We keep hearing from clubs, schools and keen home players who want to practise alone and can't justify what the big training machines cost. I'd like us to make a small robot that stands on the end of a table tennis table and throws balls at the player. Standard 40 mm, 2.7 g balls, standard table, 2,740 x 1,525 mm. It should give anything from a gentle feed to 20 m/s, with topspin or backspin, at up to 70 balls a minute. The player picks one spot or a spread, and the widest spread has to cover the full width of the far end. The launch angle needs at least 6 degrees of trim. It holds 120 balls and can be controlled from the far end of the table as well as at the robot.

Keep it within 400 x 300 mm of table, also while it's moving, and under 600 mm tall. With its adapter it should weigh less than 3.2 kg, because people carry it to the hall. It runs from the desk adapter we already buy: 12 V, 3 A, plug 5.5 x 2.5 mm. Rated power is 25 W. It's for indoor use. Children will play with it, so keep fingers away from anything fast, and a jam must shut it down within a couple of seconds without cooking anything.

Plan on 4,000 a year. This is an entry-level product, so cost matters a lot. We're a plastics moulder with our own toolroom. Tools with side actions hold up the toolroom, so use them only where there's no other way. Assembly is bench work with screwdrivers and a hand press.

# The design

**What the brief means in forces and angles**

- A ball at 20 m/s carries 0.0027 × 20² / 2 = 0.54 J. At 70 a minute that is only 0.63 W, so grip matters more than motor power.
- With the post about 100 mm in from the table's end, full width needs 2 × atan(762 / 2,640) = 32° of swing.
- 120 balls weigh 3.2 N and need 120 × 33.5 ml / 0.55 = 7.3 litres.
- A level push can't load the structure beyond the point where the robot tips over its front feet: about 28 N × 0.12 m = 3.4 N m.

**Design decisions**

1. **Balls above the head.** One layer of 120 balls covers 120 × 40² = 192,000 mm², more than the whole 400 × 300 mm. A low store would need two layers and a powered lift. An overhead hopper feeds by gravity and costs height, which we have. A clear wall, 118.5 mm high, plugs onto the funnel and lifts off for packing.

2. **Two driven wheels.** With one wheel against a fixed pad the ball leaves at half the surface speed. 20 m/s would need 18,200 rpm on a 42 mm wheel, and the spin would always go one way. Two 42 mm wheels at 12,400 rpm run at 27 m/s, and their difference sets the spin. Their axes stand 78 mm apart, which leaves 36 mm for a 40 mm ball.
   - Each wheel sits on a 385-size motor through a pressed brass adapter. The ball's push, about 34 N, bends the 3.175 mm shaft to 34 × 11.5 / 3.14 = 125 MPa.
   - The soft rubber tyre wraps the hub's rim and closes through eight windows, so the rim locks it on as well as the bond.

3. **The whole upper part swings.** If only the head turned, the balls would have to cross a moving joint. Here funnel, feed and wheels turn together on one 12 mm stainless spindle. At 3.4 N m it sees 20 MPa. A 30 N spring draws the turret down on its bushes, so it doesn't rock, and friction keeps its aim.

4. **One motor feeds, stirs and swings.** A separate swing motor would add a driver and a cable. Instead the feed shaft turns a crank at 2.67 to 1, so a swing cycle takes 5.3 balls. The price is that swing speed follows feed rate.
   - A flat link runs from the crank to a pin anchored in the deck. The selector lever shifts that pin: nearer the post gives a wider swing, up to 35°. At position 0 its slot opens and the link idles.
   - A sprung clutch slips at about 0.08 N m if someone holds the head. That is 0.08 × 2.67 / 0.0075 = 28 N in the link at mid-stroke.

5. **An escapement lets out one ball at a time.** A fork carries a wire under the lowest ball and a finger that enters under the next. A spring moves the finger in and a two-lobed cam brings it back, so a ball in the finger's way meets at most about 4 N. The feed shaft turns at 40 rpm, which gives 80 balls a minute.

6. **Feed torque.** The gears give (57/16)(47/16)(47/16)(47/14) = 103 to 1.
   - Needed at worst: 0.3 N m for a wedged ball at the stirrer, 0.06 for the cam and 0.08 for the swing, together 0.44 N m.
   - Available: 0.4 N m rated, 0.8 N m where the stall cut-out acts. Only a short wedge exceeds the rating.
   - Three sprung wire fingers keep the balls from bridging over the neck.

7. **Rails to the wheels.** The ball rolls down two rails at 18°, between cheeks 45 mm apart. With the robot leaned fully back, 10.7° of slope remains.

8. **Trim by two screw feet.** They run in M8 rivet nuts in a raised shelf of the bottom plate, so they screw in until the robot stands level. With the nut's full 8 mm of thread engaged they would lean it back 7.7°; their staked ends stop them at 7.3°. A tilting head would need its own hinge and clamp. The 1.52 mm steel bottom plate also puts about 0.4 kg low down.

9. **Control and cables.** Three digits, seven keys and an infrared card remote. The controller reads each motor's current and switches all three off after 1 s of stall. The supply plug is a larger series than the motor plugs, so they can't be swapped. Three cables pass through the deck in slack loops. The feed cable winds a third of a turn round the post and bends to R 29 at the least.

**Making**

- Housings: moulded ABS, mostly 2 to 2.5 mm walls with 1° of draft, parted at the rim so that bosses pull with the core.
- Gears, bushes, fork and link: moulded acetal, which runs dry. Feed cam and crank are PA6, so that acetal doesn't rub on acetal there.
- Wheel hub: glass-filled PA6, because it stands in the tyre's mould at 150 °C.
- Wheel guards and case cover: clear PC. Hopper wall: clear SAN. Pod caps: PP, which snaps.
- Side actions in four tools only: base shell (windows in leaning walls), drive cover (vents), head bracket and pod cap (snap hooks). A screw could hold each cap instead, so the last two break the brief's rule until hook and window are redrawn. The column's front stays plain, because a decorative plug there would need a fifth.
- Bottom plate and motor plate: laser-cut galvanised steel, which needs no press tool at this volume.
- Spindle and feed shaft: turned stainless bar. Pinion and adapters: turned brass, reamed 3.15 mm for a 3.175 mm shaft.
- Bought: motors, boards' components, connectors, switch, socket, adapter, remote, rear feet, grommets, pins, clips and screws.

**Assembly and service**

1. Fit socket, switch, display and keypad to the base shell.
2. Fit bushes, wheel cables, selector, receiver window, receiver board and slider to the deck.
3. Build the gear train in the tray, add the swing box with crank and link, and close the drive cover.
4. Drop the spindle into the deck and the link's pin into its slots, in sight. Fit spring and clip, cover the link, and screw the deck to the base.
5. Fit the main board and plugs, screw the front feet into the bottom plate and stake them, close the bottom, and add the rear feet.
6. Build head, cradle and feed case into the column, and clamp it on the spindle with one cross screw.
7. Plug in the wheel motors and snap on their caps. Add cam, case cover, funnel, stirrer and clear wall.

For service, the head comes off by two screws, because the cradle covers one of the upper guard's screws. A wheel then comes off after three guard screws and its own screw. The feed motor, its plate and pinion come out as one spare.

**Check against the brief**

- Speed, 20 m/s: to be tested. Surface speed is enough, and the tyres grip over 25 mm. With a mean of 2/3 × 34 = 22.7 N a side, 0.54 J needs a friction coefficient of 0.48, or 0.95 if one wheel does all the work at full spin. With the axes 80 mm apart, 17 N over 18 mm would need 1.3, and rubber can't be trusted beyond 1. The motor shaft's 125 MPa isn't shown to last: it returns with every ball, and the adapter's press fit adds a notch, so the motor's maker must give the shaft's fatigue limit. A gentle feed needs a test too, down to the speed at which the wheels still pull a ball through.
- Topspin and backspin: met in principle by unequal wheel speeds; amount to be tested.
- 70 balls a minute: 80 by gearing. Freedom from empty strokes is to be tested with a full hopper.
- Full table width: 35° against 32°. Play may take about 2°, so this is to be tested.
- One spot: at position 0 the link idles and only friction holds the aim, so drift is to be tested. For a corner, the player turns the whole robot.
- Trim, 6°: met, 7.3°. Each bolt's end is staked above its nut before the bottom closes, because nothing else stops the feet from being unscrewed right out. The staked turn takes 1.25 mm, or 0.4°, from the 7.7°.
- 120 balls: about 125 by volume with the robot leaned fully back; to be tested. The slope takes half its fall from the clear wall's height, 150 × tan 7.3° = 19 mm. A wall of 98.5 mm would hold 125 only when level, and lose 1.1 litres, or 18 balls, when leaned.
- Table space: met without the hood, about 343 × 260 mm, leaned back and swinging. The hood may add 57 mm to the length. The nip lies 59 mm behind the front edge, so the hood's mouth can stand 59 + 57 = 116 mm ahead of it; if fingers reach that far, the hopper must become shorter and higher to make room.
- Height: met, 559 mm of 600 at full lean.
- Mass: met without the hood, 2.9 kg against 3.2 kg. Hood and hopper fastening together must add less than 0.3 kg.
- Power: met, 10 + 10 + 4 W for the motors and 1 W for the electronics. The controller cuts back at 2.6 A of the adapter's 3 A, and the socket takes its plug.
- Control from the far end: remote range to be tested. Swing and trim are set only at the robot; the buyer must say whether that will do.
- Jam: cut-out after 1 s by design; to be tested. A wheel's winding takes up to 2² × 3 × 1 = 12 J by then, and its temperature over repeated restarts must be measured.
- Fingers: missed in part. Guards cover the wheels, but a finger can reach the nip from the front and, between the guards, from the right, and there is no emergency stop beyond the power switch. A hood must enclose the nip, deeper than a child's fingers reach through its mouth, because the motors can't stop the wheels before a hand arrives. A child's test finger must prove the depth.
- Cost: not costed. The 37 moulds weigh most at 4,000 a year. Tools, parts and labour must be costed before release.
- Bench assembly: missed in part. The rivet nuts need a setting tool, and the boards' parts and the motors' headers a soldering iron, so these must come ready fitted or the buyer must allow both.

Other weak spots:

- The ball always leaves about 9° upward or more. Without spin or drag, anything over about 7 m/s flies past a 2,740 mm table, so fast settings need topspin or land long. The head must lean less, by an angle worked out with spin, drag and net.
- The hopper is only plugged in, so the robot can't be carried by it. Funnel and clear wall must be fastened firmly enough to lift it by, and the wall must still come off for packing.
- Tipping with a full hopper and the feet out is still to be tested. If it falls on a 10° slope, the rear feet must move back, which costs trim.

The hood, the flatter head, the hopper's fastening and the caps' screws aren't in the model below yet; they, the test finger, the tipping test, the motor shaft's fatigue limit and the costing hold up its release.

design.py (build123d, millimetres) builds the pieces and their assembly, and ends with product, the parts list, where each made piece names the folder of its shop programs. Its other words: bodies: what moves as one, the first standing still; joins: how the copies of a body hold; joints: a tree, each at 0 in the pose drawn; holds_by: the pair that keeps a setting, or hand, or load; lifted: off the floor for this move; stops: copies that meet at the end of a range; loops: pins that close a linkage; couples: gears, screws, belts and cables; followers: pushed along until they touch; springs: their two ends; cables: drawn only; order: each copy with the way it comes from, and how far; show: about six seconds of the product at work; comes_out: pulls right out; beside: lies by the product; bends: pressed aside as the other moves; carries: the load of its use; yearly: how many are made in a year; spec: the ratings, loads, sizes and flows of such a product; drives: what moves each axis; tools: tool points with their payload. Part 1 of 4:

FILE: design.py
import math
from functools import cache

from build123d import *


# Table tennis robot. Its pieces are sized on the base: the post is the z axis, the flange's underside is z = 0,
# the shot goes toward -y. STAND leans the whole robot back onto its feet.


def polar(origin, radius, angle):
    return origin[0] + radius * math.cos(math.radians(angle)), origin[1] + radius * math.sin(math.radians(angle))


def mirrored(*places):
    return [(side * x, y) for x, y in places for side in (-1, 1)]


# Mouldings and their screws
WALL, THIN, DRAFT, FINE = 2.5, 2, 1, 0.6
BOSS, PILOT, CLEAR, SINK = 7, 2.3, 3.2, 6  # for 2.9 mm thread-forming screws
SMALL_BOSS, SMALL_PILOT, SMALL_CLEAR, SMALL_SINK = 5, 1.75, 2.4, 4.6  # for 2.2 mm screws
SHEET, PCB, FILM, BOARD_PLAY = 1.52, 1.6, 0.3, 0.5

# Base
FLANGE_X, FLANGE_Y, FLANGE_H = 86.5, (-117, 92), 8
BASE_H = 72
BASE_SIDE, BASE_FRONT, BASE_REAR = (81.5, 80), (-112.5, -103), (86, 26)  # each wall at the flange and at the top
PLATE_Z, PLATE_X, PLATE_REAR, PLATE_R = 1, 83.5, 89, 3
SHELF_RISE, SHELF_STEP, SHELF_X, SHELF_FRONT, BEND_R = 10, -84, 78.3, -108.8, 1.5  # the plate steps up in front, so that the feet screw in until the robot stands level
PILLARS, PILLAR_Z = mirrored((52, -72), (52, 4)), 13
FRONT_FEET, REAR_FEET = mirrored((52.5, -99)), mirrored((70, 75))
KNOB_D, KNOB_H, KNOB_FLUTES, NECK_D, KNOB_TOP, PAD_D, PAD_T = 30, 7, 36, 13, 18.5, 26, 1
FOOT_THREAD, FOOT_PITCH, FOOT_BOLT, FOOT_TRAVEL, BOLT_HEAD_H = 8, 1.25, 55, 22.5, 5.3  # the travel outward as drawn; the bolts' staked ends stop it at 12.5
NUT_BODY, NUT_HEAD_H, NUT_L = 10.9, 1.5, 18
REAR_FOOT_H, REAR_FOOT_SEAT, REAR_FOOT_SOLE = 12, 3.4, 7.6
CABLE_WAYS = [(-35, -17, -12, 8), (-9, 9, -81, -67)]  # through the base's top
SWITCH_AT, SWITCH_CUT = (64, 60), (19.4, 13)  # x and height on the rear slope; the cut-out of a 21 x 15 rocker
SOCKET_AT, SOCKET_HOLE = (25, 34), 12.2  # barrel socket 5.5 x 2.5, M12
MAIN_AT, MAIN_Z, MAIN_SIZE = (0, -41), 58, (88, 50)
MAIN_HOLES = mirrored((39.5, -20.5), (39.5, 20.5))
MAIN_HEADERS = {"upper": (2, -27, 20), "lower": (2, -14, 20), "feed": (2, -1, 20),
                "display": (4, -23, -20), "receiver": (3, 0, -20), "keys": (4, 23, -20)}  # poles, x, y
SUPPLY_AT, SUPPLY_TURN = (25, -20), 270  # the 12 V header on the board: a larger series than the motors', so that their leads can't be swapped

# Display and keypad
BEZEL_T = 3.4
DISPLAY_Z, DISPLAY_BEZEL, DISPLAY_FILM = 38, (76, 40), (70, 34)
DISPLAY_WINDOW = (-27.5, 27.5, -15, 16)
DIGIT, DIGIT_SEEN, DIGITS = (12.6, 19, 8), (12, 16), [(k * 15.7, 4) for k in (-1, 0, 1)]
DISPLAY_DEPTH, DISPLAY_HOLES, DISPLAY_HEADER = 5, mirrored((22, -10)), (0, -10.5)
KEYPAD_Y, KEYPAD_Z, KEYPAD_BEZEL, KEYPAD_FILM = -47, 37.5, (89, 54), (79, 47)
KEYPAD_WINDOW = (-39, 26, -17, 22.5)
KEYS = [(x, y) for x in (-32.5, -21, -9.5) for y in (11.3, -11.3)] + [(16.5, -1)]
KEY_D, KEY_RISE, KEY_FLANK, LAMP_AT, LAMP_D = 9, 0.25, 45, (-15, 18.5), 3
KEY_FILM, KEY_RELIEF = 0.254, (14, 0.8)  # the film spans a recess this wide and deep, and lies 0.05 over the switch: about 4 N a press
KEY_SWITCH, KEY_HOLE = (6, 6, 9.5), 7  # tact switch, 0.25 travel
KEYPAD_DEPTH, KEYPAD_HOLES, KEYPAD_HEADER = 6.2, [(-15, 0), (5, 3), (5, -12)], (16, 13)

# Deck
DECK_X, DECK_Y, DECK_TOP = 75.5, (-92, 16), 96
DECK_UNDER = DECK_TOP - WALL
DECK_SCREWS = [(-66, 7), (66, 7), (-66, -83), (16.3, -79.5)]
DIAL_PAD, DIAL_RISE = (20, 73, -89.5, -43), 1.2
GROMMETS, GROMMET_HOLE, CABLE_D = [(-26, -48), (-26, -33), (-26, -6)], 9.5, 3  # a two-pole plug passes the hole
EYE_W, EYE_H, EYE_PROUD = 17, 16, 2.5  # receiver window
RECEIVER_AT, RECEIVER_Z, RECEIVER_SIZE = (0, -70), 88, (24, 26)
RECEIVER_HOLES, RECEIVER_HEADER = mirrored((7.5, -9)), (0, 2)
EYE_TONGUE = (7, 3.4, 7)  # two tongues of the window lie over the receiver board, which keeps it in: x, width, length
POST_D, POST_TOP, POST_BOTTOM = 22, 110, 64

# Swing selector: a crank pin under the lever shifts a slider, and the slider shifts the link's anchor pin
LEVER_AT, LEVER_WAY, LEVER_L, LEVER_H, LEVER_Z = (47.5, -62.5), -56, 29, 13.5, 97.5
STOPS = (76, 39, 0, -63)  # the lever's turn to positions 0, 1, 2 and 3
SELECTOR_Z, SELECTOR_T, SELECTOR_R, SELECTOR_D = 78, 3, 13.5, 11
THROW, THROW_WAY, THROW_PIN, ARM_W = 21.5, -125, 4, 8
LEVER_STUB, LEVER_FLATS, LEVER_SOCKET, STOP_FIN = 9, 7, 6, (3, 7)
NOTCH_ROOT, NOTCH_HALF = 11.4, 50
WIRE_D, WIRE_EYE, WIRE_BEND, WIRE_PROUD = 1.6, 2.4, 2, 0.2  # detent and retaining spring
DETENT_AT, DETENT_PEG, DETENT_KINK, DETENT_PRELOAD = (0, -48), 21, 4, 3  # bent at the fin, and that much further when free: 7 N in a notch
SLIDER_Z, SLIDER_TOP, SLIDER_PLAY, PIN_CHAMFER = 75.2, 90.7, 0.2, 0.6
GUIDE_X, GUIDE_Y, GUIDE_D, GUIDE_FIN, GUIDE_BAR = (-29, 17), -57.5, 5, (1.2, 8), 12  # the slider hangs on two pegs of the deck, between their fins and their screws' collars
GUIDES = [(x, GUIDE_Y) for x in GUIDE_X]
ANCHOR_X, ANCHOR_D, ANCHOR_PLAY, ANCHOR_DWELL, FREE_STROKE = 30, 5, 0.2, 2.5, (-7.9, 8.3)
THROW_AT = polar(LEVER_AT, THROW, THROW_WAY)
SHIFTS = [polar(LEVER_AT, THROW, THROW_WAY + turn)[0] - THROW_AT[0] for turn in STOPS]
SLIDE = (LEVER_AT[0] - THROW - THROW_AT[0], SHIFTS[0])  # position 3 lies just past the dead centre
COVER_X, COVER_Y, COVER_TOP, ROOF_Z, ROOF_END = (21, 73), (-41, -7), 108, 104, 22
COVER_SCREWS = [(42, -35), (66, -35)]  # beside the slider

# Spindle and shafts
SPINDLE_BAR, SPINDLE_D, SPINDLE_Z, SPINDLE_CHAMFER, KNURL_Z = 12.7, 12, (47.5, 194), 0.8, (120, 140)
SPINDLE_FLAT, SPINDLE_FLAT_Z, CLAMP_GAP = 5, 184, 0.3  # the flat clocks the spindle in the tray's mould and keys the column
POST_BUSH, POST_SEAT, POST_PRESS = (12.12, 16, 5.7, 21), 6, 0.08  # bore, outside, length, flange; depth of its seat; interference
SHAFT_BUSH = (8.2, 12, 5.3, 15)
BUSH_FLANGE, BUSH_KEY, BUSH_GRIP, SHIM_T = 1.5, (2, 0.9, 2), 3.3, 1  # the key's width, height and length
SLIP = 0.15  # play of a moulded seat
THRUST_Z = POST_TOP + BUSH_FLANGE + SHIM_T
CLIP_GROOVE, CLIP_T = 10, 1.2
CROSS_Z = 189.5
SHAFT_AT, SHAFT_D, SHAFT_Z, SHAFT_CHAMFER, SHAFT_THREAD = (0, 62), 7.938, (109.9, 352), 0.4, 8  # 5/16 inch bright bar
SHAFT_FLAT, SHAFT_FLAT_Z = 3, 283  # from the axis; where it begins, and the feed cam sits
CROSS_PIN, CROSS_PIN_L, HUB_D, HUB_BORE, HUB_LAND = 2.5, 12, 14, 8.1, 6.5
PINION_PIN_Z, OUTPUT_PIN_Z = 123.6, 140.5
SHAFT_HOLES = [(PINION_PIN_Z, CROSS_PIN + 0.1), (OUTPUT_PIN_Z, CROSS_PIN)]  # the clutch's pin slips in by hand

# Friction spring: 30 N draw the turret down on its bushes, so that it doesn't rock, and keeps its aim at position 0 with 0.1 N m
POST_SPRING_D, POST_SPRING_WIRE, POST_SPRING_COILS, POST_SPRING_FREE, POST_SPRING_L = 16, 1.2, 2.5, 21, 9
POST_SPRING_Z = POST_BOTTOM - BUSH_FLANGE - SHIM_T - POST_SPRING_L
CLIP_Z = POST_SPRING_Z - SHIM_T - CLIP_T

# Slip clutch: a spring holds the shallow V of the swing pinion on its pin, and lets go at about 0.08 N m on the feed shaft
CLUTCH_CLIP_Z, CLUTCH_GROOVE, CLUTCH_CLIP_T, CLUTCH_SHIM_T, CLUTCH_HUB = 111, 6, 0.7, 0.5, (10.2, 4.7)
CLUTCH_D, CLUTCH_WIRE, CLUTCH_COILS, CLUTCH_FREE = 12.5, 0.9, 2.5, 15
CLUTCH_SLOPE, CLUTCH_RIM = 30, (12.6, 15.2, 1.9)  # the rim's inside, outside and height: it keeps the pin in
CLUTCH_Z = CLUTCH_CLIP_Z + CLUTCH_CLIP_T + CLUTCH_SHIM_T

# Drive housing
HOUSING_X, HOUSING_Y, HOUSING_Z, BAND_TOP, HOUSING_TOP = 55, (-16, 118), 126, 158, 226.5
HOOD_STEP, HOOD_FRONT, HOOD_FOOT = 1.5, (34, 43), 9
VENTS, VENT_Y, VENT_PITCH, VENT_W, VENT_Z = 12, 66, 3.5, 1.6, (160.5, 186.5)
TRAY_RIM, TRAY_PLAY, SLEEVE_D = 133, 0.25, 20
TRAY_SCREWS, TRAY_JOINT = mirrored((42, -3), (42, 18)), 140
# The feed cable is gripped in the deck's grommet and in a clip in the tray. The 96 mm between wind a third of a turn round the post and touch nothing:
# over the whole swing they bend to R 29 at the least
CABLE_SLOT, CABLE_SLOT_W, CABLE_CLIP_AT, CABLE_CLIP_Z = ((-20.5, -4.5), (-26.5, 8)), 11, (31, 28), 144
CABLE_CLIP, CABLE_CLIP_HOLE, CABLE_CLIP_LEG = (10, 1.2), 4.4, (9.5, 14.5)  # nylon P-clip: width and thickness; from the cable to its screw and to its end
CABLE_CLIP_SCREW = (CABLE_CLIP_AT[0], CABLE_CLIP_AT[1] - CABLE_CLIP_LEG[0])
TRAY_BUSH_Z = 130.5
CHASSIS_Z, CHASSIS, CHASSIS_SCREWS = 153.5, (-48, 42, 37, 112.5), [(-43, 42), (36, 44), (-38, 107.5), (36, 106)]
BOX, BOX_Z, BOX_SCREWS = (-38, 48.5, 27, 83), 107.3, [(-28, 37), (-28, 74), (38, 74)]

# Gear train, 103 to 1 from the motor to the feed shaft and 2.67 to 1 from there to the crank
MODULE, THINNING = 0.8, 0.08
MOTOR_TEETH, WHEEL_TEETH, PINION_TEETH, OUTPUT_TEETH, SWING_TEETH, CRANK_TEETH = 14, 47, 16, 57, 22, 20
WHEEL_W, PINION_W, CLUSTER_H, GEAR_PIN, PIN_SEAT = 4, 5, 11.2, 3, 2.96
OUTPUT_Z, SWING_Z, CRANK_GEAR_Z, MOTOR_PINION_W = 132.3, 118.7, 115, 8
CLUSTER_Z = (132, 137, 142, 114.5)  # three in the tray, one in the swing box
GEAR_PIN_Z, SWING_PIN_Z, SPACERS = 127.5, 108.8, (10, 5)


def meshed(centre, turn, teeth, way, other):
    """Centre and turn of a gear with `other` teeth that meshes, toward `way`, with the given one."""
    return polar(centre, MODULE * (teeth + other) / 2, way), way + 180 + (180 - (turn - way) * teeth) / other


THIRD = meshed(SHAFT_AT, 0, OUTPUT_TEETH, 180, PINION_TEETH)
SECOND = meshed(*THIRD, WHEEL_TEETH, 80, PINION_TEETH)
FIRST = meshed(*SECOND, WHEEL_TEETH, 15, PINION_TEETH)
FEED_MOTOR = meshed(*FIRST, WHEEL_TEETH, -20, MOTOR_TEETH)
IDLER = meshed(SHAFT_AT, 0, SWING_TEETH, -23, WHEEL_TEETH)
CRANK_AT, CRANK_MESH = meshed(*IDLER, PINION_TEETH, -45, CRANK_TEETH)
CLUSTERS = [THIRD, SECOND, FIRST, IDLER]

# Crank and link
CRANK_WAY, JOURNAL_PLAY = 0, 0.1
CRANK_GEAR_TURN = CRANK_MESH % (360 / CRANK_TEETH)
CRANK_R, CRANK_Z, CRANK_T, JOURNAL_D, CRANK_STUB, CRANK_FLATS, CRANK_SEAT = 7.5, 100.8, 3, 8, 5.4, 4.2, 104.2
LINK_L, LINK_W, LINK_Z, LINK_T, LINK_SPIGOT, ANCHOR_END = 62.5, 8, 97.5, 3, 4.4, 85.5
CRANK_PIN = polar(CRANK_AT, CRANK_R, CRANK_WAY)
LINK_WAY = -math.degrees(math.acos((ANCHOR_X - CRANK_PIN[0]) / LINK_L))
ANCHOR = polar(CRANK_PIN, LINK_L, LINK_WAY)
SWING = (-17.2, 18)

# Size 385 can motor: two M2.5 at 16 mm, boss 10 mm
MOTOR_D, MOTOR_L, MOTOR_SHAFT, MOTOR_SHAFT_L, MOTOR_BOSS, MOTOR_SCREWS = 27.7, 37.8, 3.175, 12, 10, [(0, -8), (0, 8)]
MOTOR_SOCKET, MOTOR_TAIL, MOTOR_FIT = (0, 8.5), 3, 3.15  # adapters and pinion are reamed H7 and pressed onto the h6 shaft, whose tail takes the press's anvil
FEED_MOTOR_SCREWS = [(FEED_MOTOR[0][0] + x, FEED_MOTOR[0][1] + y) for x, y in MOTOR_SCREWS]

# Column
COLUMN_X, COLUMN_Y, COLUMN_Z = 32, (-34, 30), (183, 268)
COLLAR_D, COLLAR_TOP, SPIGOT_D, SPIGOT_Z = 53, 283, 48.6, 248
LEDGE_Z, LEDGE_BORE, SPIGOT_KEY = (246.4, 249.8), 45, (1.8, 253)  # the funnel stands on a ledge between two keys: their thickness and top
LABEL, LABEL_FIELD, LABEL_RISE = (-30, 22, 194, 255.5), (-22.5, 17.5, 198, 251), 2
MOUTH_TOP, BROW_X, BROW_RISE = 243, 23, 1.2
COLUMN_TIES, TIE_SEAT = [(19, 192.5), (-28.5, 258)], 9
FORK_NOTCH, SPIGOT_NOTCH = (17, 277), (12.5, 277.5)  # from this y back, up to this height
KEEPER_SLOT = (17.2, 27.3, 19)  # in the column's top: front, rear, half width

# Cradle: two rails on which the ball rolls down to the wheels
CHEEK_X, CHEEK_T, RAIL_X, RAIL_T = 22.5, 3, 13, 4
RAMP_TIP, RAMP_SLOPE, RAMP_END, CHEEK_TOP = (-70, 180.7), 18, 23, 241
CHEEK_SCREWS = [(14.4, 234), (-22, 233)]

# Head
NIP, HEAD_LEAN, WHEEL_SPAN = (-83.5, 199), 9, 78
WHEEL_D, TYRE_T, WHEEL_L = 42, 6, 18  # soft tyres, 35 Shore A: about 34 N on a 40 mm ball in the 36 mm gap
WHEEL_RIM, WHEEL_WEB, TYRE_LINING = (1.7, 14), (2, 4), 1.5  # the rim's thickness and length; its web's two faces; the rubber inside the rim
WHEEL_KEYS, WHEEL_SPOKE = 8, 3.5  # windows under the rim, through which the rubber closes round it
POD_D, POD_X, POD_WALL, POD_PARTING, CAP_T = 37, (-66, -11), 2.2, -15, 2
WEB_X, WEB_FRONT, WEB_REAR, HEAD_SCREW = -35, -13, 11, 10.5
POD_NOTCH, POD_CABLE = (-57, 3.4), (3, -59)  # end and width of the cable's notch; where the cable lies in it
GUARD_R, GUARD_X, GUARD_DISC, GUARD_SCREW_R, GUARD_WAYS = 27.5, (-14, 13.5), 21.5, 25.7, (8, 90, 172)  # the ribs stand 2 mm off the tread
CAP_SKIRT, CAP_BEAD, POD_VENT = (1.2, 4.3), 0.25, 12.5  # the skirt's thickness and length
CAP_HOOK = (5, 10, 0.7)  # width, length to the barb, height of the barb; it catches in the pod's rear
ADAPTER_X, ADAPTER_D, ADAPTER_HEX, ADAPTER_SEAT, ADAPTER_THREAD = (-8.4, 6.6), 6.5, 7.938, -6, 6.5  # 5/16 inch hexagon bar, which passes the pod's floor
MOTOR_FACE = POD_X[1] - WALL
ADAPTER_STOP = MOTOR_FACE + MOTOR_SHAFT_L
WHEELS = [polar(NIP, side * WHEEL_SPAN / 2, 90 - HEAD_LEAN) for side in (1, -1)]
HEAD_SCREWS = [polar(NIP, side * HEAD_SCREW, 90 - HEAD_LEAN) for side in (1, -1)]

# Round case with the feed cam and fork
CASE_R, CASE_Z, CASE_SEAM, CASE_TOP, DOME_D, DOME_TOP = 47.5, 254, 267, 281.5, 37, 294
CASE_FRONT, CASE_BUSH_Z = COLUMN_Y[1] + 0.2, 262
CASE_MOUNTS = mirrored((26, 36.5))
CASE_SCREWS = [polar(SHAFT_AT, 43, way) for way in (-20, 90, 200)]

# Escapement: the fork's wire holds the lowest ball; it swings out only once the finger is in under the next one
FORK_AT, FORK_Z, FORK_T, FORK_W, FORK_HUB_Z, FORK_PIN_Z = (-33, 42), 271, 4, 8, 263.5, 258
FINGER_R, FINGER_SWEEP, FOLLOWER_L, POST_PEG = (45.5, 52.5), 27.5, 45, 3.5
FRONT_ARM = (-6.5, 0.3)  # its edges; the cam clears it wherever the fork stands
CAM_R, CAM_LOBE, CAM_T, CAM_TOP = 9, 19, 3, DOME_TOP - THIN - 0.5
KEEPER_AT, KEEPER_WAY, KEEPER_LEGS, KEEPER_TURN, KEEPER_Z = (10, -4.5), -35, (18.5, 31), -58, 243.5  # its eye, from the fork's pivot
SPRING_POST, SPRING_Z, SPRING_D, SPRING_WIRE, SPRING_FREE = (34, 72), 267.5, 5, 0.5, 26


def follower_way(cam_radius):
    """Direction of the fork's rear arm when its flat face lies on that radius of the cam."""
    dx, dy = SHAFT_AT[0] - FORK_AT[0], SHAFT_AT[1] - FORK_AT[1]
    return math.degrees(math.atan2(dy, dx) + math.asin((cam_radius + FORK_W / 2) / math.hypot(dx, dy)))


FOLLOWER_WAY = follower_way(CAM_LOBE)
KEEPER_EYE = (FORK_AT[0] + KEEPER_AT[0], FORK_AT[1] + KEEPER_AT[1])
KEEPER_TOP = FORK_Z + (FORK_T + CAM_T) / 2 + WIRE_PROUD - WIRE_D / 2
SPRING_HOOK = polar(FORK_AT, FOLLOWER_L, FOLLOWER_WAY)
SPRING_WAY = math.degrees(math.atan2(SPRING_HOOK[1] - SPRING_POST[1], SPRING_HOOK[0] - SPRING_POST[0]))
SPRING_L = round(math.dist(SPRING_HOOK, SPRING_POST) - POST_PEG, 1)

# Hopper: height, half width, front, rear, fullness
BOWL = [(COLLAR_TOP, 25.2, -25.2, 25.2, 2), (298, 25.5, -25.5, 26, 2), (315, 26, -25.8, 30, 2), (325, 28, -26.2, 39, 2), (329, 37, -26.6, 76, 2.3),
        (334, 50, -27.5, 124, 2.9), (344, 73, -31, 135, 3.3), (359, 88, -68, 138, 3.5), (377, 94, -111, 140, 3.7), (390, 95, -128, 142, 3.7), (404, 95.5, -131, 143, 3.7)]
RIM, RIM_Z = (104, -142, 152, 3.7), (402, 404.5)
STUD_D, STUD_H, STUD_INSET, STUD_PLAY = 6, 6, 5, (0.25, 0.7)  # play across a slot and along it
STUDS = mirrored((RIM[0] - STUD_INSET, (RIM[1] + RIM[2]) / 2)) + [(0, RIM[1] + STUD_INSET), (0, RIM[2] - STUD_INSET)]
EXTENSION_TOP, EXTENSION_GROWTH, EXTENSION_BAND, EXTENSION_LEDGE, CLEAR_WALL = 523, (3.5, 7.5), 8, 11, 2.2
FUNNEL_BOSS_Z, FUNNEL_HOLE, STIRRER_Z = 339, 10, 340

# Stirrer: three fingers start low, wedge under the balls and rise to sweep over the throat, three times for two balls.
# A tip gives 4 mm/N along its path and 5 upward, and lets a wedged ball pass at 0.3 N m without a set.
FINGERS, STIRRER_WIRE, STIRRER_BEND, STIRRER_FLANGE, STIRRER_CAP = 3, 1.8, 4, (30, 4.4), 3  # the flange is moulded round the fingers' roots
FINGER_ROOT, FINGER_LEG = (-5.5, 3.5), (11, 11)  # the hooked end, and where the wire leaves the flange
FINGER_BOW, FINGER_WRAP, FINGER_FLAT, FINGER_ARM, FINGER_RISE = 24, 170, 4, 48, 22

# Bought units
PLUG_PITCH, HEADER, PLUG = 2.5, (4.9, 5.75, 7), (3.1, 4, 9.8)  # JST XH: length over the outer poles, width, height
SUPPLY_PITCH, SUPPLY_POST, SUPPLY_HOLE, SUPPLY_WIRE = 3.96, (1.14, -3.7, 10.9), 1.7, 1.8  # JST VH: its square posts with tail and tip, their holes in the board; AWG 20 wire
SUPPLY_BODY, SUPPLY_SEAT, SUPPLY_TOP = (-3.93, 3.93, -4.8, 2), 3.2, 16.5  # B2P-VH and VHR-2N: their outline, the header's base, the mated height
SUPPLY_LOCK, SUPPLY_LATCH = (2.73, 3.7, 9.4), (2, 5.2, 6.5)  # the header's wall: half width, reach, top; the plug's latch: half width, reach, lower end
GROMMET_D, GROMMET_H, GROMMET_LIP, TIE_W = 12, 3, 1.8, 4.7
ROCKER, ROCKER_TABS, ROCKER_DEPTH, ROCKER_TILT = (21, 15, 2), [(0, 0), (7, 0)], (12.5, 20), 10
COLLAR_SCREW = (8, 8)  # length, and across its collar
SOCKET_TAGS, SOCKET_DEPTH = [(0, 0), (0, -4), (0, 4)], (14, 18.5)

# What lies on the table beside the robot: place and turn
BRICK, BRICK_AT, INLET_PINS = (48, 112, 29), (174.5, -3, 4.5), mirrored((4.3, 0))  # inlet IEC 60320 C8
REMOTE, REMOTE_AT, REMOTE_FILM, REMOTE_RISE = (33, 85, 6.5), (158, -173, 32), (-14, 14, -30, 39.5), 0.6
REMOTE_KEYS = [(-6.5, 33), *mirrored((6.5, 20), (6.5, -1), (6.5, -22))]
BARREL_AT, BARREL_R, FERRITE_AT, FERRITE = (230, 90), 5, (233, -20, 12), (16, 28)
EURO_AT, EURO_W, EURO_L, COUPLER_AT, COUPLER = (179, 166), 35.3, 52, (181, 147), (20, 11.5, 46)
CORD_D, CORD_GRIP = 4.5, 18

# The robot leans back until the front pads and the rear feet meet the table
KNOB_Z = PLATE_Z - NUT_HEAD_H - KNOB_TOP
FRONT_SOLE = (FRONT_FEET[0][1] + PAD_D / 2, KNOB_Z - PAD_T)
REAR_SOLE = (REAR_FEET[0][1] + REAR_FOOT_SOLE, PLATE_Z - REAR_FOOT_H)
PITCH = math.degrees(math.atan2(REAR_SOLE[1] - FRONT_SOLE[1], REAR_SOLE[0] - FRONT_SOLE[0]))
STAND = Pos(0, 0, -(Rot(-PITCH, 0, 0) * Pos(0, *REAR_SOLE)).position.Z) * Rot(-PITCH, 0, 0)


def wall_at(wall, z, inset=0):
    """Where a leaning wall of the base lies at height z, moved in by inset square to itself."""
    slope = (wall[1] - wall[0]) / (BASE_H - FLANGE_H)
    return wall[0] + slope * (z - FLANGE_H) - math.copysign(inset * math.hypot(1, slope), wall[0])


def on_slope(x, z):
    return Plane((x, wall_at(BASE_REAR, z), z), (-1, 0, 0), (0, BASE_H - FLANGE_H, BASE_REAR[0] - BASE_REAR[1]))


def ramp(y, below=0):
    return y, RAMP_TIP[1] + (y - RAMP_TIP[0]) * math.tan(math.radians(RAMP_SLOPE)) - below


DISPLAY = Plane((0, wall_at(BASE_FRONT, DISPLAY_Z), DISPLAY_Z), (1, 0, 0), (0, FLANGE_H - BASE_H, BASE_FRONT[1] - BASE_FRONT[0]))
KEYPAD = Plane((wall_at(BASE_SIDE, KEYPAD_Z), KEYPAD_Y, KEYPAD_Z), (0, 1, 0), (BASE_H - FLANGE_H, 0, BASE_SIDE[0] - BASE_SIDE[1]))
HEAD = Plane((0, *NIP), (0, *polar((0, 0), 1, -HEAD_LEAN)), (1, 0, 0))  # x to the rear, y toward the upper wheel
SWITCH, SOCKET = on_slope(*SWITCH_AT), on_slope(*SOCKET_AT)
SIDE = Plane.YZ  # its x is the robot's y, its y the robot's z
CUT, ORIGIN = Mode.SUBTRACT, [(0, 0)]


# Sketches and features

def rect(x0, x1, y0, y1, r=0):
    with BuildSketch() as outline:
        with Locations(((x0 + x1) / 2, (y0 + y1) / 2)):
            Rectangle(x1 - x0, y1 - y0)
        if r:
            fillet(outline.vertices(), r)
    return outline.sketch


def centred(size, r=0, grow=0, at=(0, 0)):
    return rect(at[0] - size[0] / 2 - grow, at[0] + size[0] / 2 + grow, at[1] - size[1] / 2 - grow, at[1] + size[1] / 2 + grow, r)


def inset(box, by, r=0):
    return rect(box[0] + by, box[1] - by, box[2] + by, box[3] - by, r)


def poly(points, r=0):
    clockwise = sum(a[0] * b[1] - a[1] * b[0] for a, b in zip(points, points[1:] + points[:1])) < 0
    with BuildSketch() as outline:
        with BuildLine():
            Polyline(*(points[::-1] if clockwise else points), close=True)
        make_face()
        if r:
            fillet(outline.vertices(), r)
    return outline.sketch


def slot(a, b, width):
    with BuildSketch() as outline:
        with Locations(((a[0] + b[0]) / 2, (a[1] + b[1]) / 2)):
            SlotCenterToCenter(math.dist(a, b), width, rotation=math.degrees(math.atan2(b[1] - a[1], b[0] - a[0])))
    return outline.sketch


def flatted(d, across, way=0):
    with BuildSketch() as outline:
        Circle(d / 2)
        Rectangle(d + 1, across, rotation=way, mode=Mode.INTERSECT)
    return outline.sketch


def on_flat():
    """A bore that fits the feed shaft's flat."""
    with BuildSketch() as socket:
        Circle(HUB_BORE / 2)
        add(rect(-HUB_BORE, -SHAFT_FLAT - SLIP / 2, -HUB_BORE, HUB_BORE), mode=CUT)
    return socket.sketch


def hexagon(across):
    with BuildSketch() as outline:
        RegularPolygon(across / 2, 6, major_radius=False)
    return outline.sketch


def pad(sketch, z0, z1, draft=DRAFT, mode=Mode.ADD, on=Plane.XY):
    """Extrudes the sketch from z0 to z1, narrowing by the draft."""
    way = on.z_dir * math.copysign(1, z1 - z0)
    faces = [on.offset(z0) * face for face in sketch.faces()]
    return extrude([face if face.normal_at().dot(way) > 0 else -face for face in faces], abs(z1 - z0), dir=way, taper=draft, mode=mode)


def posts(places, d, z0, z1, draft=DRAFT, mode=Mode.ADD, on=Plane.XY):
    """Round bosses, d across at z0, narrowing toward z1 by the draft."""
    high = abs(z1 - z0)
    planes = [Plane(on.from_local_coords((x, y, z0)), on.y_dir, on.z_dir * math.copysign(1, z1 - z0)) for x, y in places]
    tip = d / 2 - high * math.tan(math.radians(draft))
    add([Solid.make_cone(d / 2, tip, high, p) if draft else Solid.make_cylinder(d / 2, high, p) for p in planes], mode=mode)


def bores(places, d, z0, z1, draft=0, on=Plane.XY):
    posts(places, d, z0, z1, draft, CUT, on)


def lead_in(places, d, z, way, size=0.4, on=Plane.XY):
    """Chamfers the mouth of a bore at z that runs on toward `way`."""
    bores(places, d + 2 * size, z, z + way * (size + 0.05), 45, on)


def guide_slot(a, b, width, z0, z1, draft=0):
    """A slot for a pin that enters it at z0, with a lead-in."""
    pad(slot(a, b, width), z0, z1, draft, CUT)
    pad(slot(a, b, width + 1), z0, z0 + math.copysign(0.55, z1 - z0), 45, CUT)


def pilots(places, z0, z1, small=False, on=Plane.XY):
    """Cored holes for thread-forming screws."""
    bores(places, (SMALL_PILOT if small else PILOT) + 0.1, z0, z1, FINE, on)


def screw_bosses(places, root, tip, depth=10, small=False, on=Plane.XY):
    """Bosses from a wall at root to tip, each with its pilot hole."""
    way = math.copysign(1, root - tip)
    posts(places, (SMALL_BOSS if small else BOSS) - 0.6, tip, root + way * 0.5, -FINE, on=on)
    pilots(places, tip, tip + way * depth, small, on)


def turned(profile, mode=Mode.ADD):
    """Revolves the (radius, z) outline about z."""
    return revolve(Plane.XZ * poly(profile), Axis.Z, mode=mode)


def gear(teeth):
    """Involute spur gear, 20 degrees, with a tooth on +x."""
    pitch, pressure = MODULE * teeth / 2, math.radians(20)
    base, root, tip = pitch * math.cos(pressure), pitch - 1.25 * MODULE, pitch + MODULE
    involute = lambda a: math.tan(a) - a
    half = lambda r: math.degrees((math.pi * MODULE / 2 - THINNING) / 2 / pitch + involute(pressure) - involute(math.acos(min(base / r, 1))))
    low = base if base > root + 0.1 else root
    spot = lambda r, k, side: polar((0, 0), r, k * 360 / teeth + side * half(r))
    edges = []
    for k in range(teeth):
        for side in (-1, 1):
            edges.append(Edge.make_three_point_arc(*(spot(r, k, side) for r in (low, (low + tip) / 2, tip))))
            if low > root:
                edges.append(Edge.make_line(spot(root, k, side), spot(low, k, side)))
        edges += [Edge.make_line(spot(tip, k, -1), spot(tip, k, 1)), Edge.make_line(spot(root, k, 1), spot(root, k + 1, -1))]
    return Face(Wire(edges))


def wire_form(path, d=WIRE_D):
    """Spring wire along a path."""
    with BuildPart() as form:
        with BuildSketch(Plane(path @ 0, z_dir=path % 0)):
            Circle(d / 2)
        sweep(path=path)
    return form.part


def wire_seat(at, way, length, top):
    """A recess for a wire's eye and a groove for its leg; the wire stands proud, so that the washer clamps it."""
    frame = Plane(at, polar((0, 0), 1, way), (0, 0, 1))
    room = WIRE_EYE + WIRE_D / 2 + 0.15
    with BuildSketch() as seat:
        Circle(room)
        add(rect(0, 3.3, -room, room))
        add(rect(0, length, -room, WIRE_D + 0.3 - room))
    pad(seat.sketch, top, top + WIRE_PROUD - WIRE_D, 0, CUT, frame)


def eye():
    """A wire's open eye round the origin; it ends heading along +x."""
    with BuildLine() as path:
        Line((3, WIRE_EYE), (0, WIRE_EYE))
        ThreePointArc((0, WIRE_EYE), (-WIRE_EYE, 0), (0, -WIRE_EYE))
    return path.edges()


def eye_and_leg(*corners, radius=WIRE_BEND):
    with BuildLine() as path:
        add(eye())
        FilletPolyline((0, -WIRE_EYE, 0), *corners, radius=radius)
    return Wire(path.edges())


# Base

def base_hull(by):
    levels = FLANGE_H - 3, BASE_H - by
    front, rear, side = ([(wall_at(wall, z, by), z) for z in levels] for wall in (BASE_FRONT, BASE_REAR, BASE_SIDE))
    with BuildPart() as hull:
        pad(poly(front + rear[::-1]), -FLANGE_X, FLANGE_X, 0, on=SIDE)
        pad(poly(side + [(-x, z) for x, z in side[::-1]]), -FLANGE_Y[1], -FLANGE_Y[0], 0, Mode.INTERSECT, Plane.XZ)
        fillet([e for e in hull.edges() if e.center().Z > FLANGE_H], 3.5 - by)
    return hull.part


def main_holes():
    return [(MAIN_AT[0] + x, MAIN_AT[1] - y) for x, y in MAIN_HOLES]


def make_base_shell():
    under, seat = BASE_H - WALL, PLATE_Z + SHEET
    with BuildPart() as shell:
        pad(rect(-FLANGE_X, FLANGE_X, *FLANGE_Y, 3), 0, FLANGE_H, 2)
        fillet(shell.edges().group_by(Axis.Z)[-1], 1.5)
        add(base_hull(0))
        pad(inset((-FLANGE_X, FLANGE_X, *FLANGE_Y), WALL, 1), 0, FLANGE_H - WALL, 2, CUT)
        add(base_hull(WALL), mode=CUT)
        # hollow pillars and short rear bosses carry the bottom plate
        posts(PILLARS, 13, under + 0.5, PILLAR_Z)
        bores(PILLARS, 8.6, BASE_H, PILLAR_Z + WALL, DRAFT)
        screw_bosses(PILLARS, PILLAR_Z, seat, 11)
        with BuildPart(mode=Mode.PRIVATE) as rear:
            posts(REAR_FEET, 7.5, seat, 30, -FINE)
            add(base_hull(WALL / 2) + Pos(0, 0, 3) * Solid.make_box(200, 200, 6).translate((-100, -100, -3)), mode=Mode.INTERSECT)
        add(rear.part)
        bores(REAR_FEET, 2.9, seat, 14.5, FINE)
        screw_bosses(main_holes(), under, MAIN_Z, 11)
        # a rib locates the deck
        pad(rect(WALL + 0.2 - DECK_X, WALL + 1.8 - DECK_X, -70, -6), BASE_H, BASE_H + 2, 0)
        bores(ORIGIN, POST_D, BASE_H, under)
        lead_in(ORIGIN, POST_D, BASE_H, -1, 0.6)
        bores(DECK_SCREWS, CLEAR, BASE_H, under)
        for way in CABLE_WAYS:
            pad(rect(*way, 3), BASE_H, under, 0, CUT)
        for plane, window, lean in ((DISPLAY, DISPLAY_WINDOW, 10), (KEYPAD, KEYPAD_WINDOW, 2)):
            flare = (WALL + 1) * math.tan(math.radians(lean))
            pad(inset(window, -flare, 1 + flare), 1, -WALL - 0.5, lean, CUT, plane)
        pad(centred(SWITCH_CUT), 1, -WALL - 0.5, 0, CUT, SWITCH)
        pad(flatted(SOCKET_HOLE, 11.2), 1, -WALL - 0.5, 0, CUT, SOCKET)
    return shell.part


def bottom_plate_holes(pull=0):
    """In the flat blank the shelf lies further forward by `pull`."""
    return [("plate screws", PILLARS, 3.4), ("rear feet", REAR_FEET, 4), ("rivet nuts", [(x, y - pull) for x, y in FRONT_FEET], 11)]


def bottom_plate_outline(pull=0):
    shoulder = SHELF_STEP + 2 * (BEND_R + SHEET)
    with BuildSketch() as outline:
        add(rect(-PLATE_X, PLATE_X, shoulder, PLATE_REAR, PLATE_R))
        add(rect(-SHELF_X, SHELF_X, SHELF_FRONT - pull, shoulder + 2 * PLATE_R, PLATE_R))
    return outline.sketch


def make_bottom_plate():
    front, rear, top = SHELF_STEP - SHEET, SHELF_STEP, SHELF_RISE + SHEET
    with BuildSketch() as section:
        add(poly([(PLATE_REAR, 0), (PLATE_REAR, SHEET), (rear, SHEET), (rear, top), (SHELF_FRONT, top), (SHELF_FRONT, SHELF_RISE), (front, SHELF_RISE), (front, 0)]))
        for corner, radius in (((rear, SHEET), BEND_R), ((front, SHELF_RISE), BEND_R), ((front, 0), BEND_R + SHEET), ((rear, top), BEND_R + SHEET)):
            fillet(section.vertices().sort_by_distance((*corner, 0))[0], radius)
    with BuildPart() as plate:
        pad(section.sketch, -PLATE_X, PLATE_X, 0, on=SIDE)
        pad(bottom_plate_outline(), 0, top, 0, Mode.INTERSECT)
        for _, places, d in bottom_plate_holes():
            bores(places, d, 0, top)
    return plate.part


def make_foot_knob():
    with BuildPart() as knob:
        posts(ORIGIN, KNOB_D, 0, KNOB_H)
        bores([polar((0, 0), KNOB_D / 2 + 0.3, (k + 0.5) * 360 / KNOB_FLUTES) for k in range(KNOB_FLUTES)], 1.7, KNOB_H, 0, DRAFT)
        posts(ORIGIN, NECK_D + 0.3, KNOB_H, KNOB_TOP, FINE)
        turned([(9.3, 0), (12, 0), (11.9, KNOB_H - WALL), (9.4, KNOB_H - WALL)], CUT)  # cored under the pad
        add(foot_bolt_place() * make_foot_bolt(), mode=CUT)
    return knob.part


def foot_bolt_place():
    return Location((0, 0, BOLT_HEAD_H), (180, 0, 0))


def make_foot_pad():
    with BuildPart() as sole:
        posts(ORIGIN, PAD_D, 0, PAD_T, 0)
    return sole.part


# Display and keypad

def bezel(size, film, window, holes, depth):
    """A frame with a recess for its film, a rim that enters the base's window, and bosses for its board, which comes off from inside."""
    with BuildPart() as frame:
        pad(centred(size, 1.5), 0, BEZEL_T, 3)
        fillet(frame.edges().group_by(Axis.Z)[-1], 0.8)
        pad(centred(film, 0.5, 0.2), BEZEL_T, BEZEL_T - FILM, 0, CUT)
        pad(inset(window, 0.2, 1), 0, -THIN, 3)
        pad(inset(window, 1.6, 0.5), -THIN, 0, 3, CUT)
        screw_bosses(holes, 0, -depth, 6.5, small=True)
    return frame.part


def make_display_bezel():
    with BuildPart() as frame:
        add(bezel(DISPLAY_BEZEL, DISPLAY_FILM, DISPLAY_WINDOW, DISPLAY_HOLES, DISPLAY_DEPTH))
        for at in DIGITS:
            pad(centred(DIGIT, 0, 0.3, at), BEZEL_T - FILM, 0, DRAFT, CUT)
    return frame.part


def make_keypad_bezel():
    with BuildPart() as frame:
        add(bezel(KEYPAD_BEZEL, KEYPAD_FILM, KEYPAD_WINDOW, KEYPAD_HOLES, KEYPAD_DEPTH))
        bores(KEYS, KEY_HOLE, BEZEL_T - FILM, 0, DRAFT)
        wide, deep = KEY_RELIEF
        for (x0, y), (x1, _) in zip(KEYS[:2], KEYS[4:]):  # one recess under each row
            pad(rect(x0 - KEY_D / 2 - 1, x1 + wide / 2, y - wide / 2, y + wide / 2, 3), BEZEL_T - FILM, BEZEL_T - FILM - deep, 3, CUT)
        bores(KEYS[6:], wide + 2, BEZEL_T - FILM, BEZEL_T - FILM - deep, 3)
        bores([LAMP_AT], LAMP_D + 0.6, BEZEL_T - FILM, 0, DRAFT)
    return frame.part


def make_display_film():
    with BuildPart() as film:
        pad(centred(DISPLAY_FILM, 1), 0, FILM, 0)
        for at in DIGITS:
            pad(centred(DIGIT_SEEN, 0.5, 0, at), 0, FILM, 0, CUT)
    return film.part


def make_keypad_film():
    with BuildPart() as film:
        pad(centred(KEYPAD_FILM, 0.5), 0, KEY_FILM, 0)
        posts(KEYS, KEY_D, KEY_FILM, KEY_FILM + KEY_RISE, KEY_FLANK)  # embossed keys
        bores(KEYS, KEY_D, 0, KEY_RISE, KEY_FLANK)
        bores([LAMP_AT], LAMP_D, 0, KEY_FILM)
    return film.part


def bare_board(outline, holes, d):
    with BuildPart() as board:
        pad(outline, 0, PCB, 0)
        bores(holes, d, 0, PCB)
    return board.part


def make_main_board():
    with BuildPart() as board:
        pad(centred(MAIN_SIZE, 2), 0, PCB, 0)
        bores(MAIN_HOLES, CLEAR, 0, PCB)
        bores([polar(SUPPLY_AT, side * SUPPLY_PITCH / 2, SUPPLY_TURN) for side in (-1, 1)], SUPPLY_HOLE, 0, PCB)
    return board.part


def make_display_board():
    return bare_board(inset(DISPLAY_WINDOW, BOARD_PLAY, 2), DISPLAY_HOLES, SMALL_CLEAR)


def make_key_board():
    return bare_board(inset(KEYPAD_WINDOW, BOARD_PLAY, 2), KEYPAD_HOLES, SMALL_CLEAR)


def make_receiver_board():
    return bare_board(centred(RECEIVER_SIZE, 2), RECEIVER_HOLES, SMALL_CLEAR)


# Deck and selector

def receiver_holes():
    return [(RECEIVER_AT[0] + x, RECEIVER_AT[1] - y) for x, y in RECEIVER_HOLES]


def stop_fins():
    """Two fins that the selector's arm meets end on, at positions 0 and 3."""
    (thick, long), reach = STOP_FIN, SELECTOR_R + 3.5
    fins = []
    for turn, side in ((STOPS[0], 1), (STOPS[3], -1)):
        beside = sorted(side * (ARM_W / 2 - 0.13 + k * long) for k in (0, 1))  # the draft opens it to the arm's side
        fins.append(Pos(LEVER_AT) * Rot(0, 0, THROW_WAY + turn) * rect(reach - thick / 2, reach + thick / 2, *beside))
    return fins


def bush_bore(at, bush, mouth, way, length, play=SLIP, draft=0):
    """Seat for a bush, with a keyway on +x."""
    seat, (wide, high, long) = bush[1] + play, BUSH_KEY
    bores([at], seat, mouth, mouth + way * length, draft)
    lead_in([at], seat, mouth, way)
    pad(centred((seat + 2 * high, wide + 2 * SLIP), at=at) & rect(at[0], at[0] + seat, at[1] - wide, at[1] + wide), mouth, mouth + way * (long + 0.3), 0, CUT)


def anchor_slot(grow=0):
    """A slot along x; clear of position 1 it opens in an even V to the link's whole stroke at position 0, where the turret stays still."""
    y, wide = ANCHOR[1], ANCHOR_D + ANCHOR_PLAY + 2 * grow
    vee = [(ANCHOR_X + SHIFTS[1] + ANCHOR_DWELL, y), *((ANCHOR_X + SHIFTS[0], y + stroke) for stroke in FREE_STROKE)]
    with BuildSketch() as opening:
        add(poly(vee))
        offset(amount=wide / 2 + 0.1)
        add(slot((ANCHOR_X + SLIDE[0] - 0.3, y), vee[0], wide))
    return opening.sketch

def make_deck():
    outline, dial = (-DECK_X, DECK_X, *DECK_Y), DECK_TOP + DIAL_RISE
    front = DECK_Y[0] + WALL
    with BuildPart() as deck:
        pad(rect(*outline, 3), BASE_H, DECK_TOP)
        fillet(deck.edges().group_by(Axis.Z)[-1], 1.5)
        pad(inset(outline, WALL, 1), BASE_H, DECK_UNDER, DRAFT, CUT)
        pad(rect(*DIAL_PAD, 1), DECK_TOP, dial, 15)
        for turn in STOPS:  # the dial's four ticks
            pad(slot(*(polar(LEVER_AT, r, LEVER_WAY + 180 + turn) for r in (12.5, 16)), 1.1), dial, dial - 0.4, 0, CUT)
        # the post's boss, with a seat for a bush at each end
        posts(ORIGIN, POST_D, DECK_TOP, POST_TOP, FINE)
        posts(ORIGIN, POST_D, DECK_UNDER, POST_BOTTOM, FINE)
        for rib in ((-1, 1, -34, -9), (-1, 1, 9, DECK_Y[1] - 1.5), (-18, -9, -1, 1), (9, 16, -1, 1)):
            pad(rect(*rib), DECK_UNDER, BASE_H + 0.3, FINE)
        bores(ORIGIN, POST_BUSH[1] - 1, POST_TOP, POST_BOTTOM, FINE)
        for mouth, way in ((POST_TOP, -1), (POST_BOTTOM, 1)):
            bush_bore((0, 0), POST_BUSH, mouth, way, POST_SEAT, -POST_PRESS, FINE)
        screw_bosses(DECK_SCREWS, DECK_UNDER, BASE_H, 20)
        screw_bosses(receiver_holes(), DECK_UNDER, RECEIVER_Z, 6, small=True)
        # selector: journal, stops, the detent's boss and the fin that backs it
        posts([LEVER_AT], SELECTOR_D + 5, DECK_UNDER, SELECTOR_Z + SELECTOR_T + 0.2, FINE)
        bores([LEVER_AT], SELECTOR_D + 0.4, SELECTOR_Z + SELECTOR_T, dial, FINE)
        for fin in (*stop_fins(), centred((2.4, 9), at=(DETENT_PEG, DETENT_AT[1] + WIRE_EYE + WIRE_D / 2 + 4.4))):
            pad(fin, DECK_UNDER + 0.5, SELECTOR_Z + 0.3, FINE)
        screw_bosses([DETENT_AT], DECK_UNDER, SELECTOR_Z + (SELECTOR_T + WIRE_D) / 2, 12)
        # the slider's two pegs, and the slot for the link's anchor
        posts(GUIDES, GUIDE_D, SLIDER_Z - SLIDER_PLAY, DECK_UNDER + 0.5, -FINE)
        chamfer([deck.edges().filter_by(GeomType.CIRCLE).sort_by(lambda edge: (edge.arc_center - Vector(*at, SLIDER_Z - SLIDER_PLAY)).length)[0] for at in GUIDES], 0.3)
        for at in GUIDES:
            pad(centred(GUIDE_FIN, at=at), SLIDER_Z + WALL + SLIDER_PLAY, DECK_UNDER + 0.5, -FINE)
        pilots(GUIDES, SLIDER_Z - SLIDER_PLAY, DECK_UNDER - 1, True)
        pad(anchor_slot(), DECK_TOP, DECK_UNDER, 0, CUT)
        pad(anchor_slot(0.4), DECK_TOP, DECK_TOP - 0.45, 45, CUT)
        bores(COVER_SCREWS, CLEAR, DECK_TOP, DECK_UNDER)
        bores(GROMMETS, GROMMET_HOLE, DECK_TOP, DECK_UNDER)
        # notch and two guides for the receiver window
        for side in (-1, 1):
            guide = [(11.8, front - 1), (13.8, front - 1), (13.8, front + 5), (9.3, front + 5), (9.3, front + 3), (11.8, front + 3)]
            pad(poly([(side * x, y) for x, y in guide]), DECK_UNDER, BASE_H + 3, FINE)
        pad(rect(-EYE_W / 2 - 0.4, EYE_W / 2 + 0.4, DECK_Y[0] - 1, front + 1), BASE_H, BASE_H + EYE_H + 0.3, DRAFT, CUT)
    return deck.part


def make_receiver_window():
    """z points out of the deck's front; the flange's face is z = 0."""
    face, dome = WALL + 0.4 + EYE_PROUD, 9
    with BuildPart() as window:
        pad(rect(-EYE_W / 2 - 3, EYE_W / 2 + 3, 0, EYE_H + 2, 1), 0, -WALL, 0)
        pad(rect(-EYE_W / 2, EYE_W / 2, 0, EYE_H, 1), 0, face, 2)
        with BuildPart(mode=Mode.PRIVATE) as lens:
            with Locations((0, EYE_H / 2, face + 2.5 - dome)):
                Sphere(dome)
            split(bisect_by=Plane.XY.offset(face - 0.2))
        add(lens.part)
        pad(rect(THIN - EYE_W / 2, EYE_W / 2 - THIN, THIN, EYE_H - THIN, 1), -WALL, face - 1.6, 2, CUT)
        middle, wide, long = EYE_TONGUE
        for x in (-middle, middle):
            pad(rect(x - wide / 2, x + wide / 2, RECEIVER_Z - BASE_H + 0.1, EYE_H + 2), -WALL, -WALL - long)
    return window.part


def make_link_cover():
    (x0, x1), (y0, y1) = COVER_X, COVER_Y
    with BuildSketch() as roof:
        add(rect(x0 + 0.2, x1 - 0.2, y1 - 1, ROOF_END))
        fillet(roof.vertices().group_by(Axis.Y)[-1].sort_by(Axis.X)[-1], 12)
        with Locations(polar((0, 0), math.hypot(*CRANK_AT), math.degrees(math.atan2(CRANK_AT[1], CRANK_AT[0])) + SWING[0])):
            Circle(CRANK_R + 4.5, mode=CUT)  # room for the crank at full swing
    with BuildPart() as cover:
        pad(rect(x0, x1, y0, y1, 1.5), DECK_TOP, COVER_TOP)
        fillet(cover.edges().group_by(Axis.Z)[-1], 1)
        pad(roof.sketch, ROOF_Z, ROOF_Z + THIN, 0)
        pad(rect(x1 - 0.2 - THIN, x1 - 0.2, y1 - 1, ROOF_END - 12), ROOF_Z + 0.5, DECK_TOP, FINE)
        pad(inset((x0, x1, y0, y1), THIN, 0.5), DECK_TOP, COVER_TOP - THIN, DRAFT, CUT)
        pad(rect(x0 - 2, x1 - 2.3, ANCHOR[1] - 7, y1 + 2), DECK_TOP, ROOF_Z, DRAFT, CUT)  # the link leaves here
        screw_bosses(COVER_SCREWS, COVER_TOP - THIN, DECK_TOP, 9.5)
    return cover.part


def make_selector_lever():
    with BuildPart() as lever:
        pad(poly([(0, -4.6), (LEVER_L, -3.8), (LEVER_L, 3.8), (0, 4.6)]), 0, LEVER_H)
        pad(poly([(-1, LEVER_H + 1), (-1, LEVER_H - 0.2), (LEVER_L + 1, LEVER_H - 4), (LEVER_L + 1, LEVER_H + 1)]), -6, 6, 0, CUT, Plane.XZ)
        fillet([e for e in lever.edges() if e.center().Z > 1 and e.center().X > 5], 1.2)
        posts(ORIGIN, 20, 0, 3.5, 3)
        posts(ORIGIN, 12, 0, LEVER_H)
        pad(poly([(-4, -2.5), (-9, -0.7), (-9, 0.7), (-4, 2.5)]), 3, LEVER_H - 1)  # pointer
        pad(slot((9.5, 0), (LEVER_L - 4, 0), 4), 0, LEVER_H - 6, DRAFT, CUT)
        pad(flatted(LEVER_STUB + 0.2, LEVER_FLATS + 0.2), 0, LEVER_SOCKET, FINE, CUT)
        bores(ORIGIN, SINK, LEVER_H, LEVER_SOCKET + THIN, DRAFT)
        bores(ORIGIN, CLEAR, LEVER_SOCKET, LEVER_SOCKET + THIN)
    return lever.part


def make_selector_cam():
    """Notched disc with the crank pin on +x and the journal for the lever."""
    shoulder = LEVER_Z - SELECTOR_Z - 0.1
    with BuildSketch() as disc:
        Circle(SELECTOR_R)
        add(slot((0, 0), (THROW, 0), ARM_W))
        for turn in STOPS:
            way = 90 - THROW_WAY - turn
            root = polar((0, 0), NOTCH_ROOT, way)
            add(poly([root, polar(root, 5, way - NOTCH_HALF), polar(root, 5, way + NOTCH_HALF)]), mode=CUT)
    with BuildPart() as cam:
        pad(disc.sketch, 0, SELECTOR_T, 0)
        posts([(THROW, 0)], THROW_PIN, 0, SLIDER_Z - PIN_CHAMFER - SELECTOR_Z, 0)
        chamfer(cam.edges().group_by(Axis.Z)[0], PIN_CHAMFER)
        posts(ORIGIN, SELECTOR_D + 0.2, SELECTOR_T, shoulder, FINE)
        pad(flatted(LEVER_STUB, LEVER_FLATS, LEVER_WAY - THROW_WAY), shoulder, shoulder + LEVER_SOCKET + 0.1, FINE)
        bores(ORIGIN, SELECTOR_D - 4.4, 0, shoulder - 7, DRAFT)
        pilots(ORIGIN, shoulder + LEVER_SOCKET + 0.1, shoulder - 5.5)
    return cam.part


def make_selector_slider():
    """A cross slide with a slot for the selector's pin, one for the link's anchor, and two for the deck's pegs, whose ends stop it."""
    x, top, half, sole = THROW_AT[0], SLIDER_Z + WALL, ANCHOR_D / 2 + 2.8, BASE_H + 0.1
    stroke = [(ANCHOR_X, ANCHOR[1] + y) for y in FREE_STROKE]
    front, rear = LEVER_AT[1] - THROW - 4.6, stroke[1][1] + half + 1
    tail, near, far = GUIDE_X[0] - SLIDE[1] - GUIDE_BAR / 2, GUIDE_Y - GUIDE_BAR / 2, GUIDE_Y + GUIDE_BAR / 2
    with BuildPart() as slider:
        pad(poly([(x - 5.6, front), (x + 5.6, front), (x + 5.6, far), (ANCHOR_X + half, far), (ANCHOR_X + half, rear),
                  (ANCHOR_X - half, rear), (ANCHOR_X - half, far), (tail, far), (tail, near), (x - 5.6, near)], 1.5), SLIDER_Z, top, 0)
        for y in (near + 0.2, far - 1.7):  # ribs beside the screws' collars
            pad(rect(tail + GUIDE_BAR / 2, ANCHOR_X, y, y + 1.5), SLIDER_Z, sole + 0.5, FINE)
        for fx, fy in ((x, front + 0.4), (ANCHOR_X, rear - 2.2)):  # runners on the base's top
            pad(rect(fx - 4, fx + 4, fy, fy + 1.5), SLIDER_Z, sole, FINE)
        pad(slot(*stroke, 2 * half - 0.4), top, SLIDER_TOP, FINE)
        floor = ANCHOR_END - 0.2  # carries the anchor where the deck's slot is open
        guide_slot(*stroke, ANCHOR_D + ANCHOR_PLAY + 0.1, SLIDER_TOP, floor, FINE)
        pad(slot(*stroke, ANCHOR_D + ANCHOR_PLAY + 0.1), SLIDER_Z, floor - WALL, FINE, CUT)
        guide_slot((x, LEVER_AT[1] - THROW - 0.3), (x, polar(LEVER_AT, THROW, THROW_WAY + STOPS[3])[1] + 0.3), THROW_PIN + 0.3, top, SLIDER_Z)
        for peg in GUIDE_X:
            guide_slot((peg - SLIDE[1] - 0.1, GUIDE_Y), (peg - SLIDE[0] + 0.1, GUIDE_Y), GUIDE_D + 0.3, top, SLIDER_Z)
    return slider.part


def detent_path():
    """The eye is on the deck's boss, the nose in a notch of the selector cam; y is mirrored in the assembly."""
    nose = NOTCH_ROOT + (WIRE_BEND + WIRE_D / 2) / math.sin(math.radians(NOTCH_HALF)) - WIRE_BEND * math.sqrt(2)
    x, y = LEVER_AT[0] - DETENT_AT[0], DETENT_AT[1] - LEVER_AT[1] - nose
    fin, slope = DETENT_PEG - DETENT_AT[0] + 1.5, math.tan(math.radians(DETENT_KINK))
    rise = (y + WIRE_EYE - (x - fin) * slope) / (1 - slope)
    return eye_and_leg((fin, -WIRE_EYE, 0), (x - rise, y - rise, 0), (x, y, 0), (x + rise, y - rise, 0))


def make_detent_spring():
    return wire_form(detent_path())


# Spindle and drive

def spindle_profile():
    bottom, top = SPINDLE_Z
    r, bar, groove = SPINDLE_D / 2, SPINDLE_BAR / 2, CLIP_GROOVE / 2
    return [(0, bottom), (r - SPINDLE_CHAMFER, bottom), (r, bottom + SPINDLE_CHAMFER), (r, CLIP_Z), (groove, CLIP_Z), (groove, CLIP_Z + CLIP_T + 0.1), (r, CLIP_Z + CLIP_T + 0.1),
            (r, THRUST_Z + 1), (bar, THRUST_Z + 1.35), (bar, top - SPINDLE_CHAMFER), (bar - SPINDLE_CHAMFER, top), (0, top)]


def spindle_flat():
    return rect(-SPINDLE_BAR, -SPINDLE_FLAT, -SPINDLE_BAR, SPINDLE_BAR)


def make_spindle():
    with BuildPart() as spindle:
        turned(spindle_profile())
        pad(spindle_flat(), SPINDLE_FLAT_Z, SPINDLE_Z[1], 0, CUT)
        bores(ORIGIN, 2.5, SPINDLE_Z[0], SPINDLE_Z[0] + 2.1, 30)  # centre hole
        bores([(0, CROSS_Z)], CLEAR, -SPINDLE_BAR, SPINDLE_BAR, on=SIDE)
    return spindle.part


def flanged_bush(bore, outside, length, flange, draft=0):
    tip = outside / 2 - (length - 0.6) * math.tan(math.radians(draft))
    with BuildPart() as bush:
        turned([(bore / 2, 0.3 - length), (bore / 2 + 0.3, -length), (tip - 0.4, -length), (tip, 0.6 - length), (outside / 2, 0), (flange / 2, 0),
                (flange / 2, BUSH_FLANGE), (bore / 2 + 0.4, BUSH_FLANGE), (bore / 2, BUSH_FLANGE - 0.4)])
        wide, high, long = BUSH_KEY
        pad(rect(outside / 2 - 0.5, outside / 2 + high, -wide / 2, wide / 2), 0, -long, 0)
    return bush.part


def make_post_bush():
    return flanged_bush(*POST_BUSH, FINE)


def make_shaft_bush():
    return flanged_bush(*SHAFT_BUSH)


def bush_seat(top, bottom):
    """Boss and seat for a bush of the feed shaft."""
    posts([SHAFT_AT], SHAFT_BUSH[1] + 5, bottom + 1, top)
    bush_bore(SHAFT_AT, SHAFT_BUSH, top, -1, top - bottom)
    bores([SHAFT_AT], SHAFT_BUSH[1] + 0.8, bottom, top - BUSH_GRIP, DRAFT)
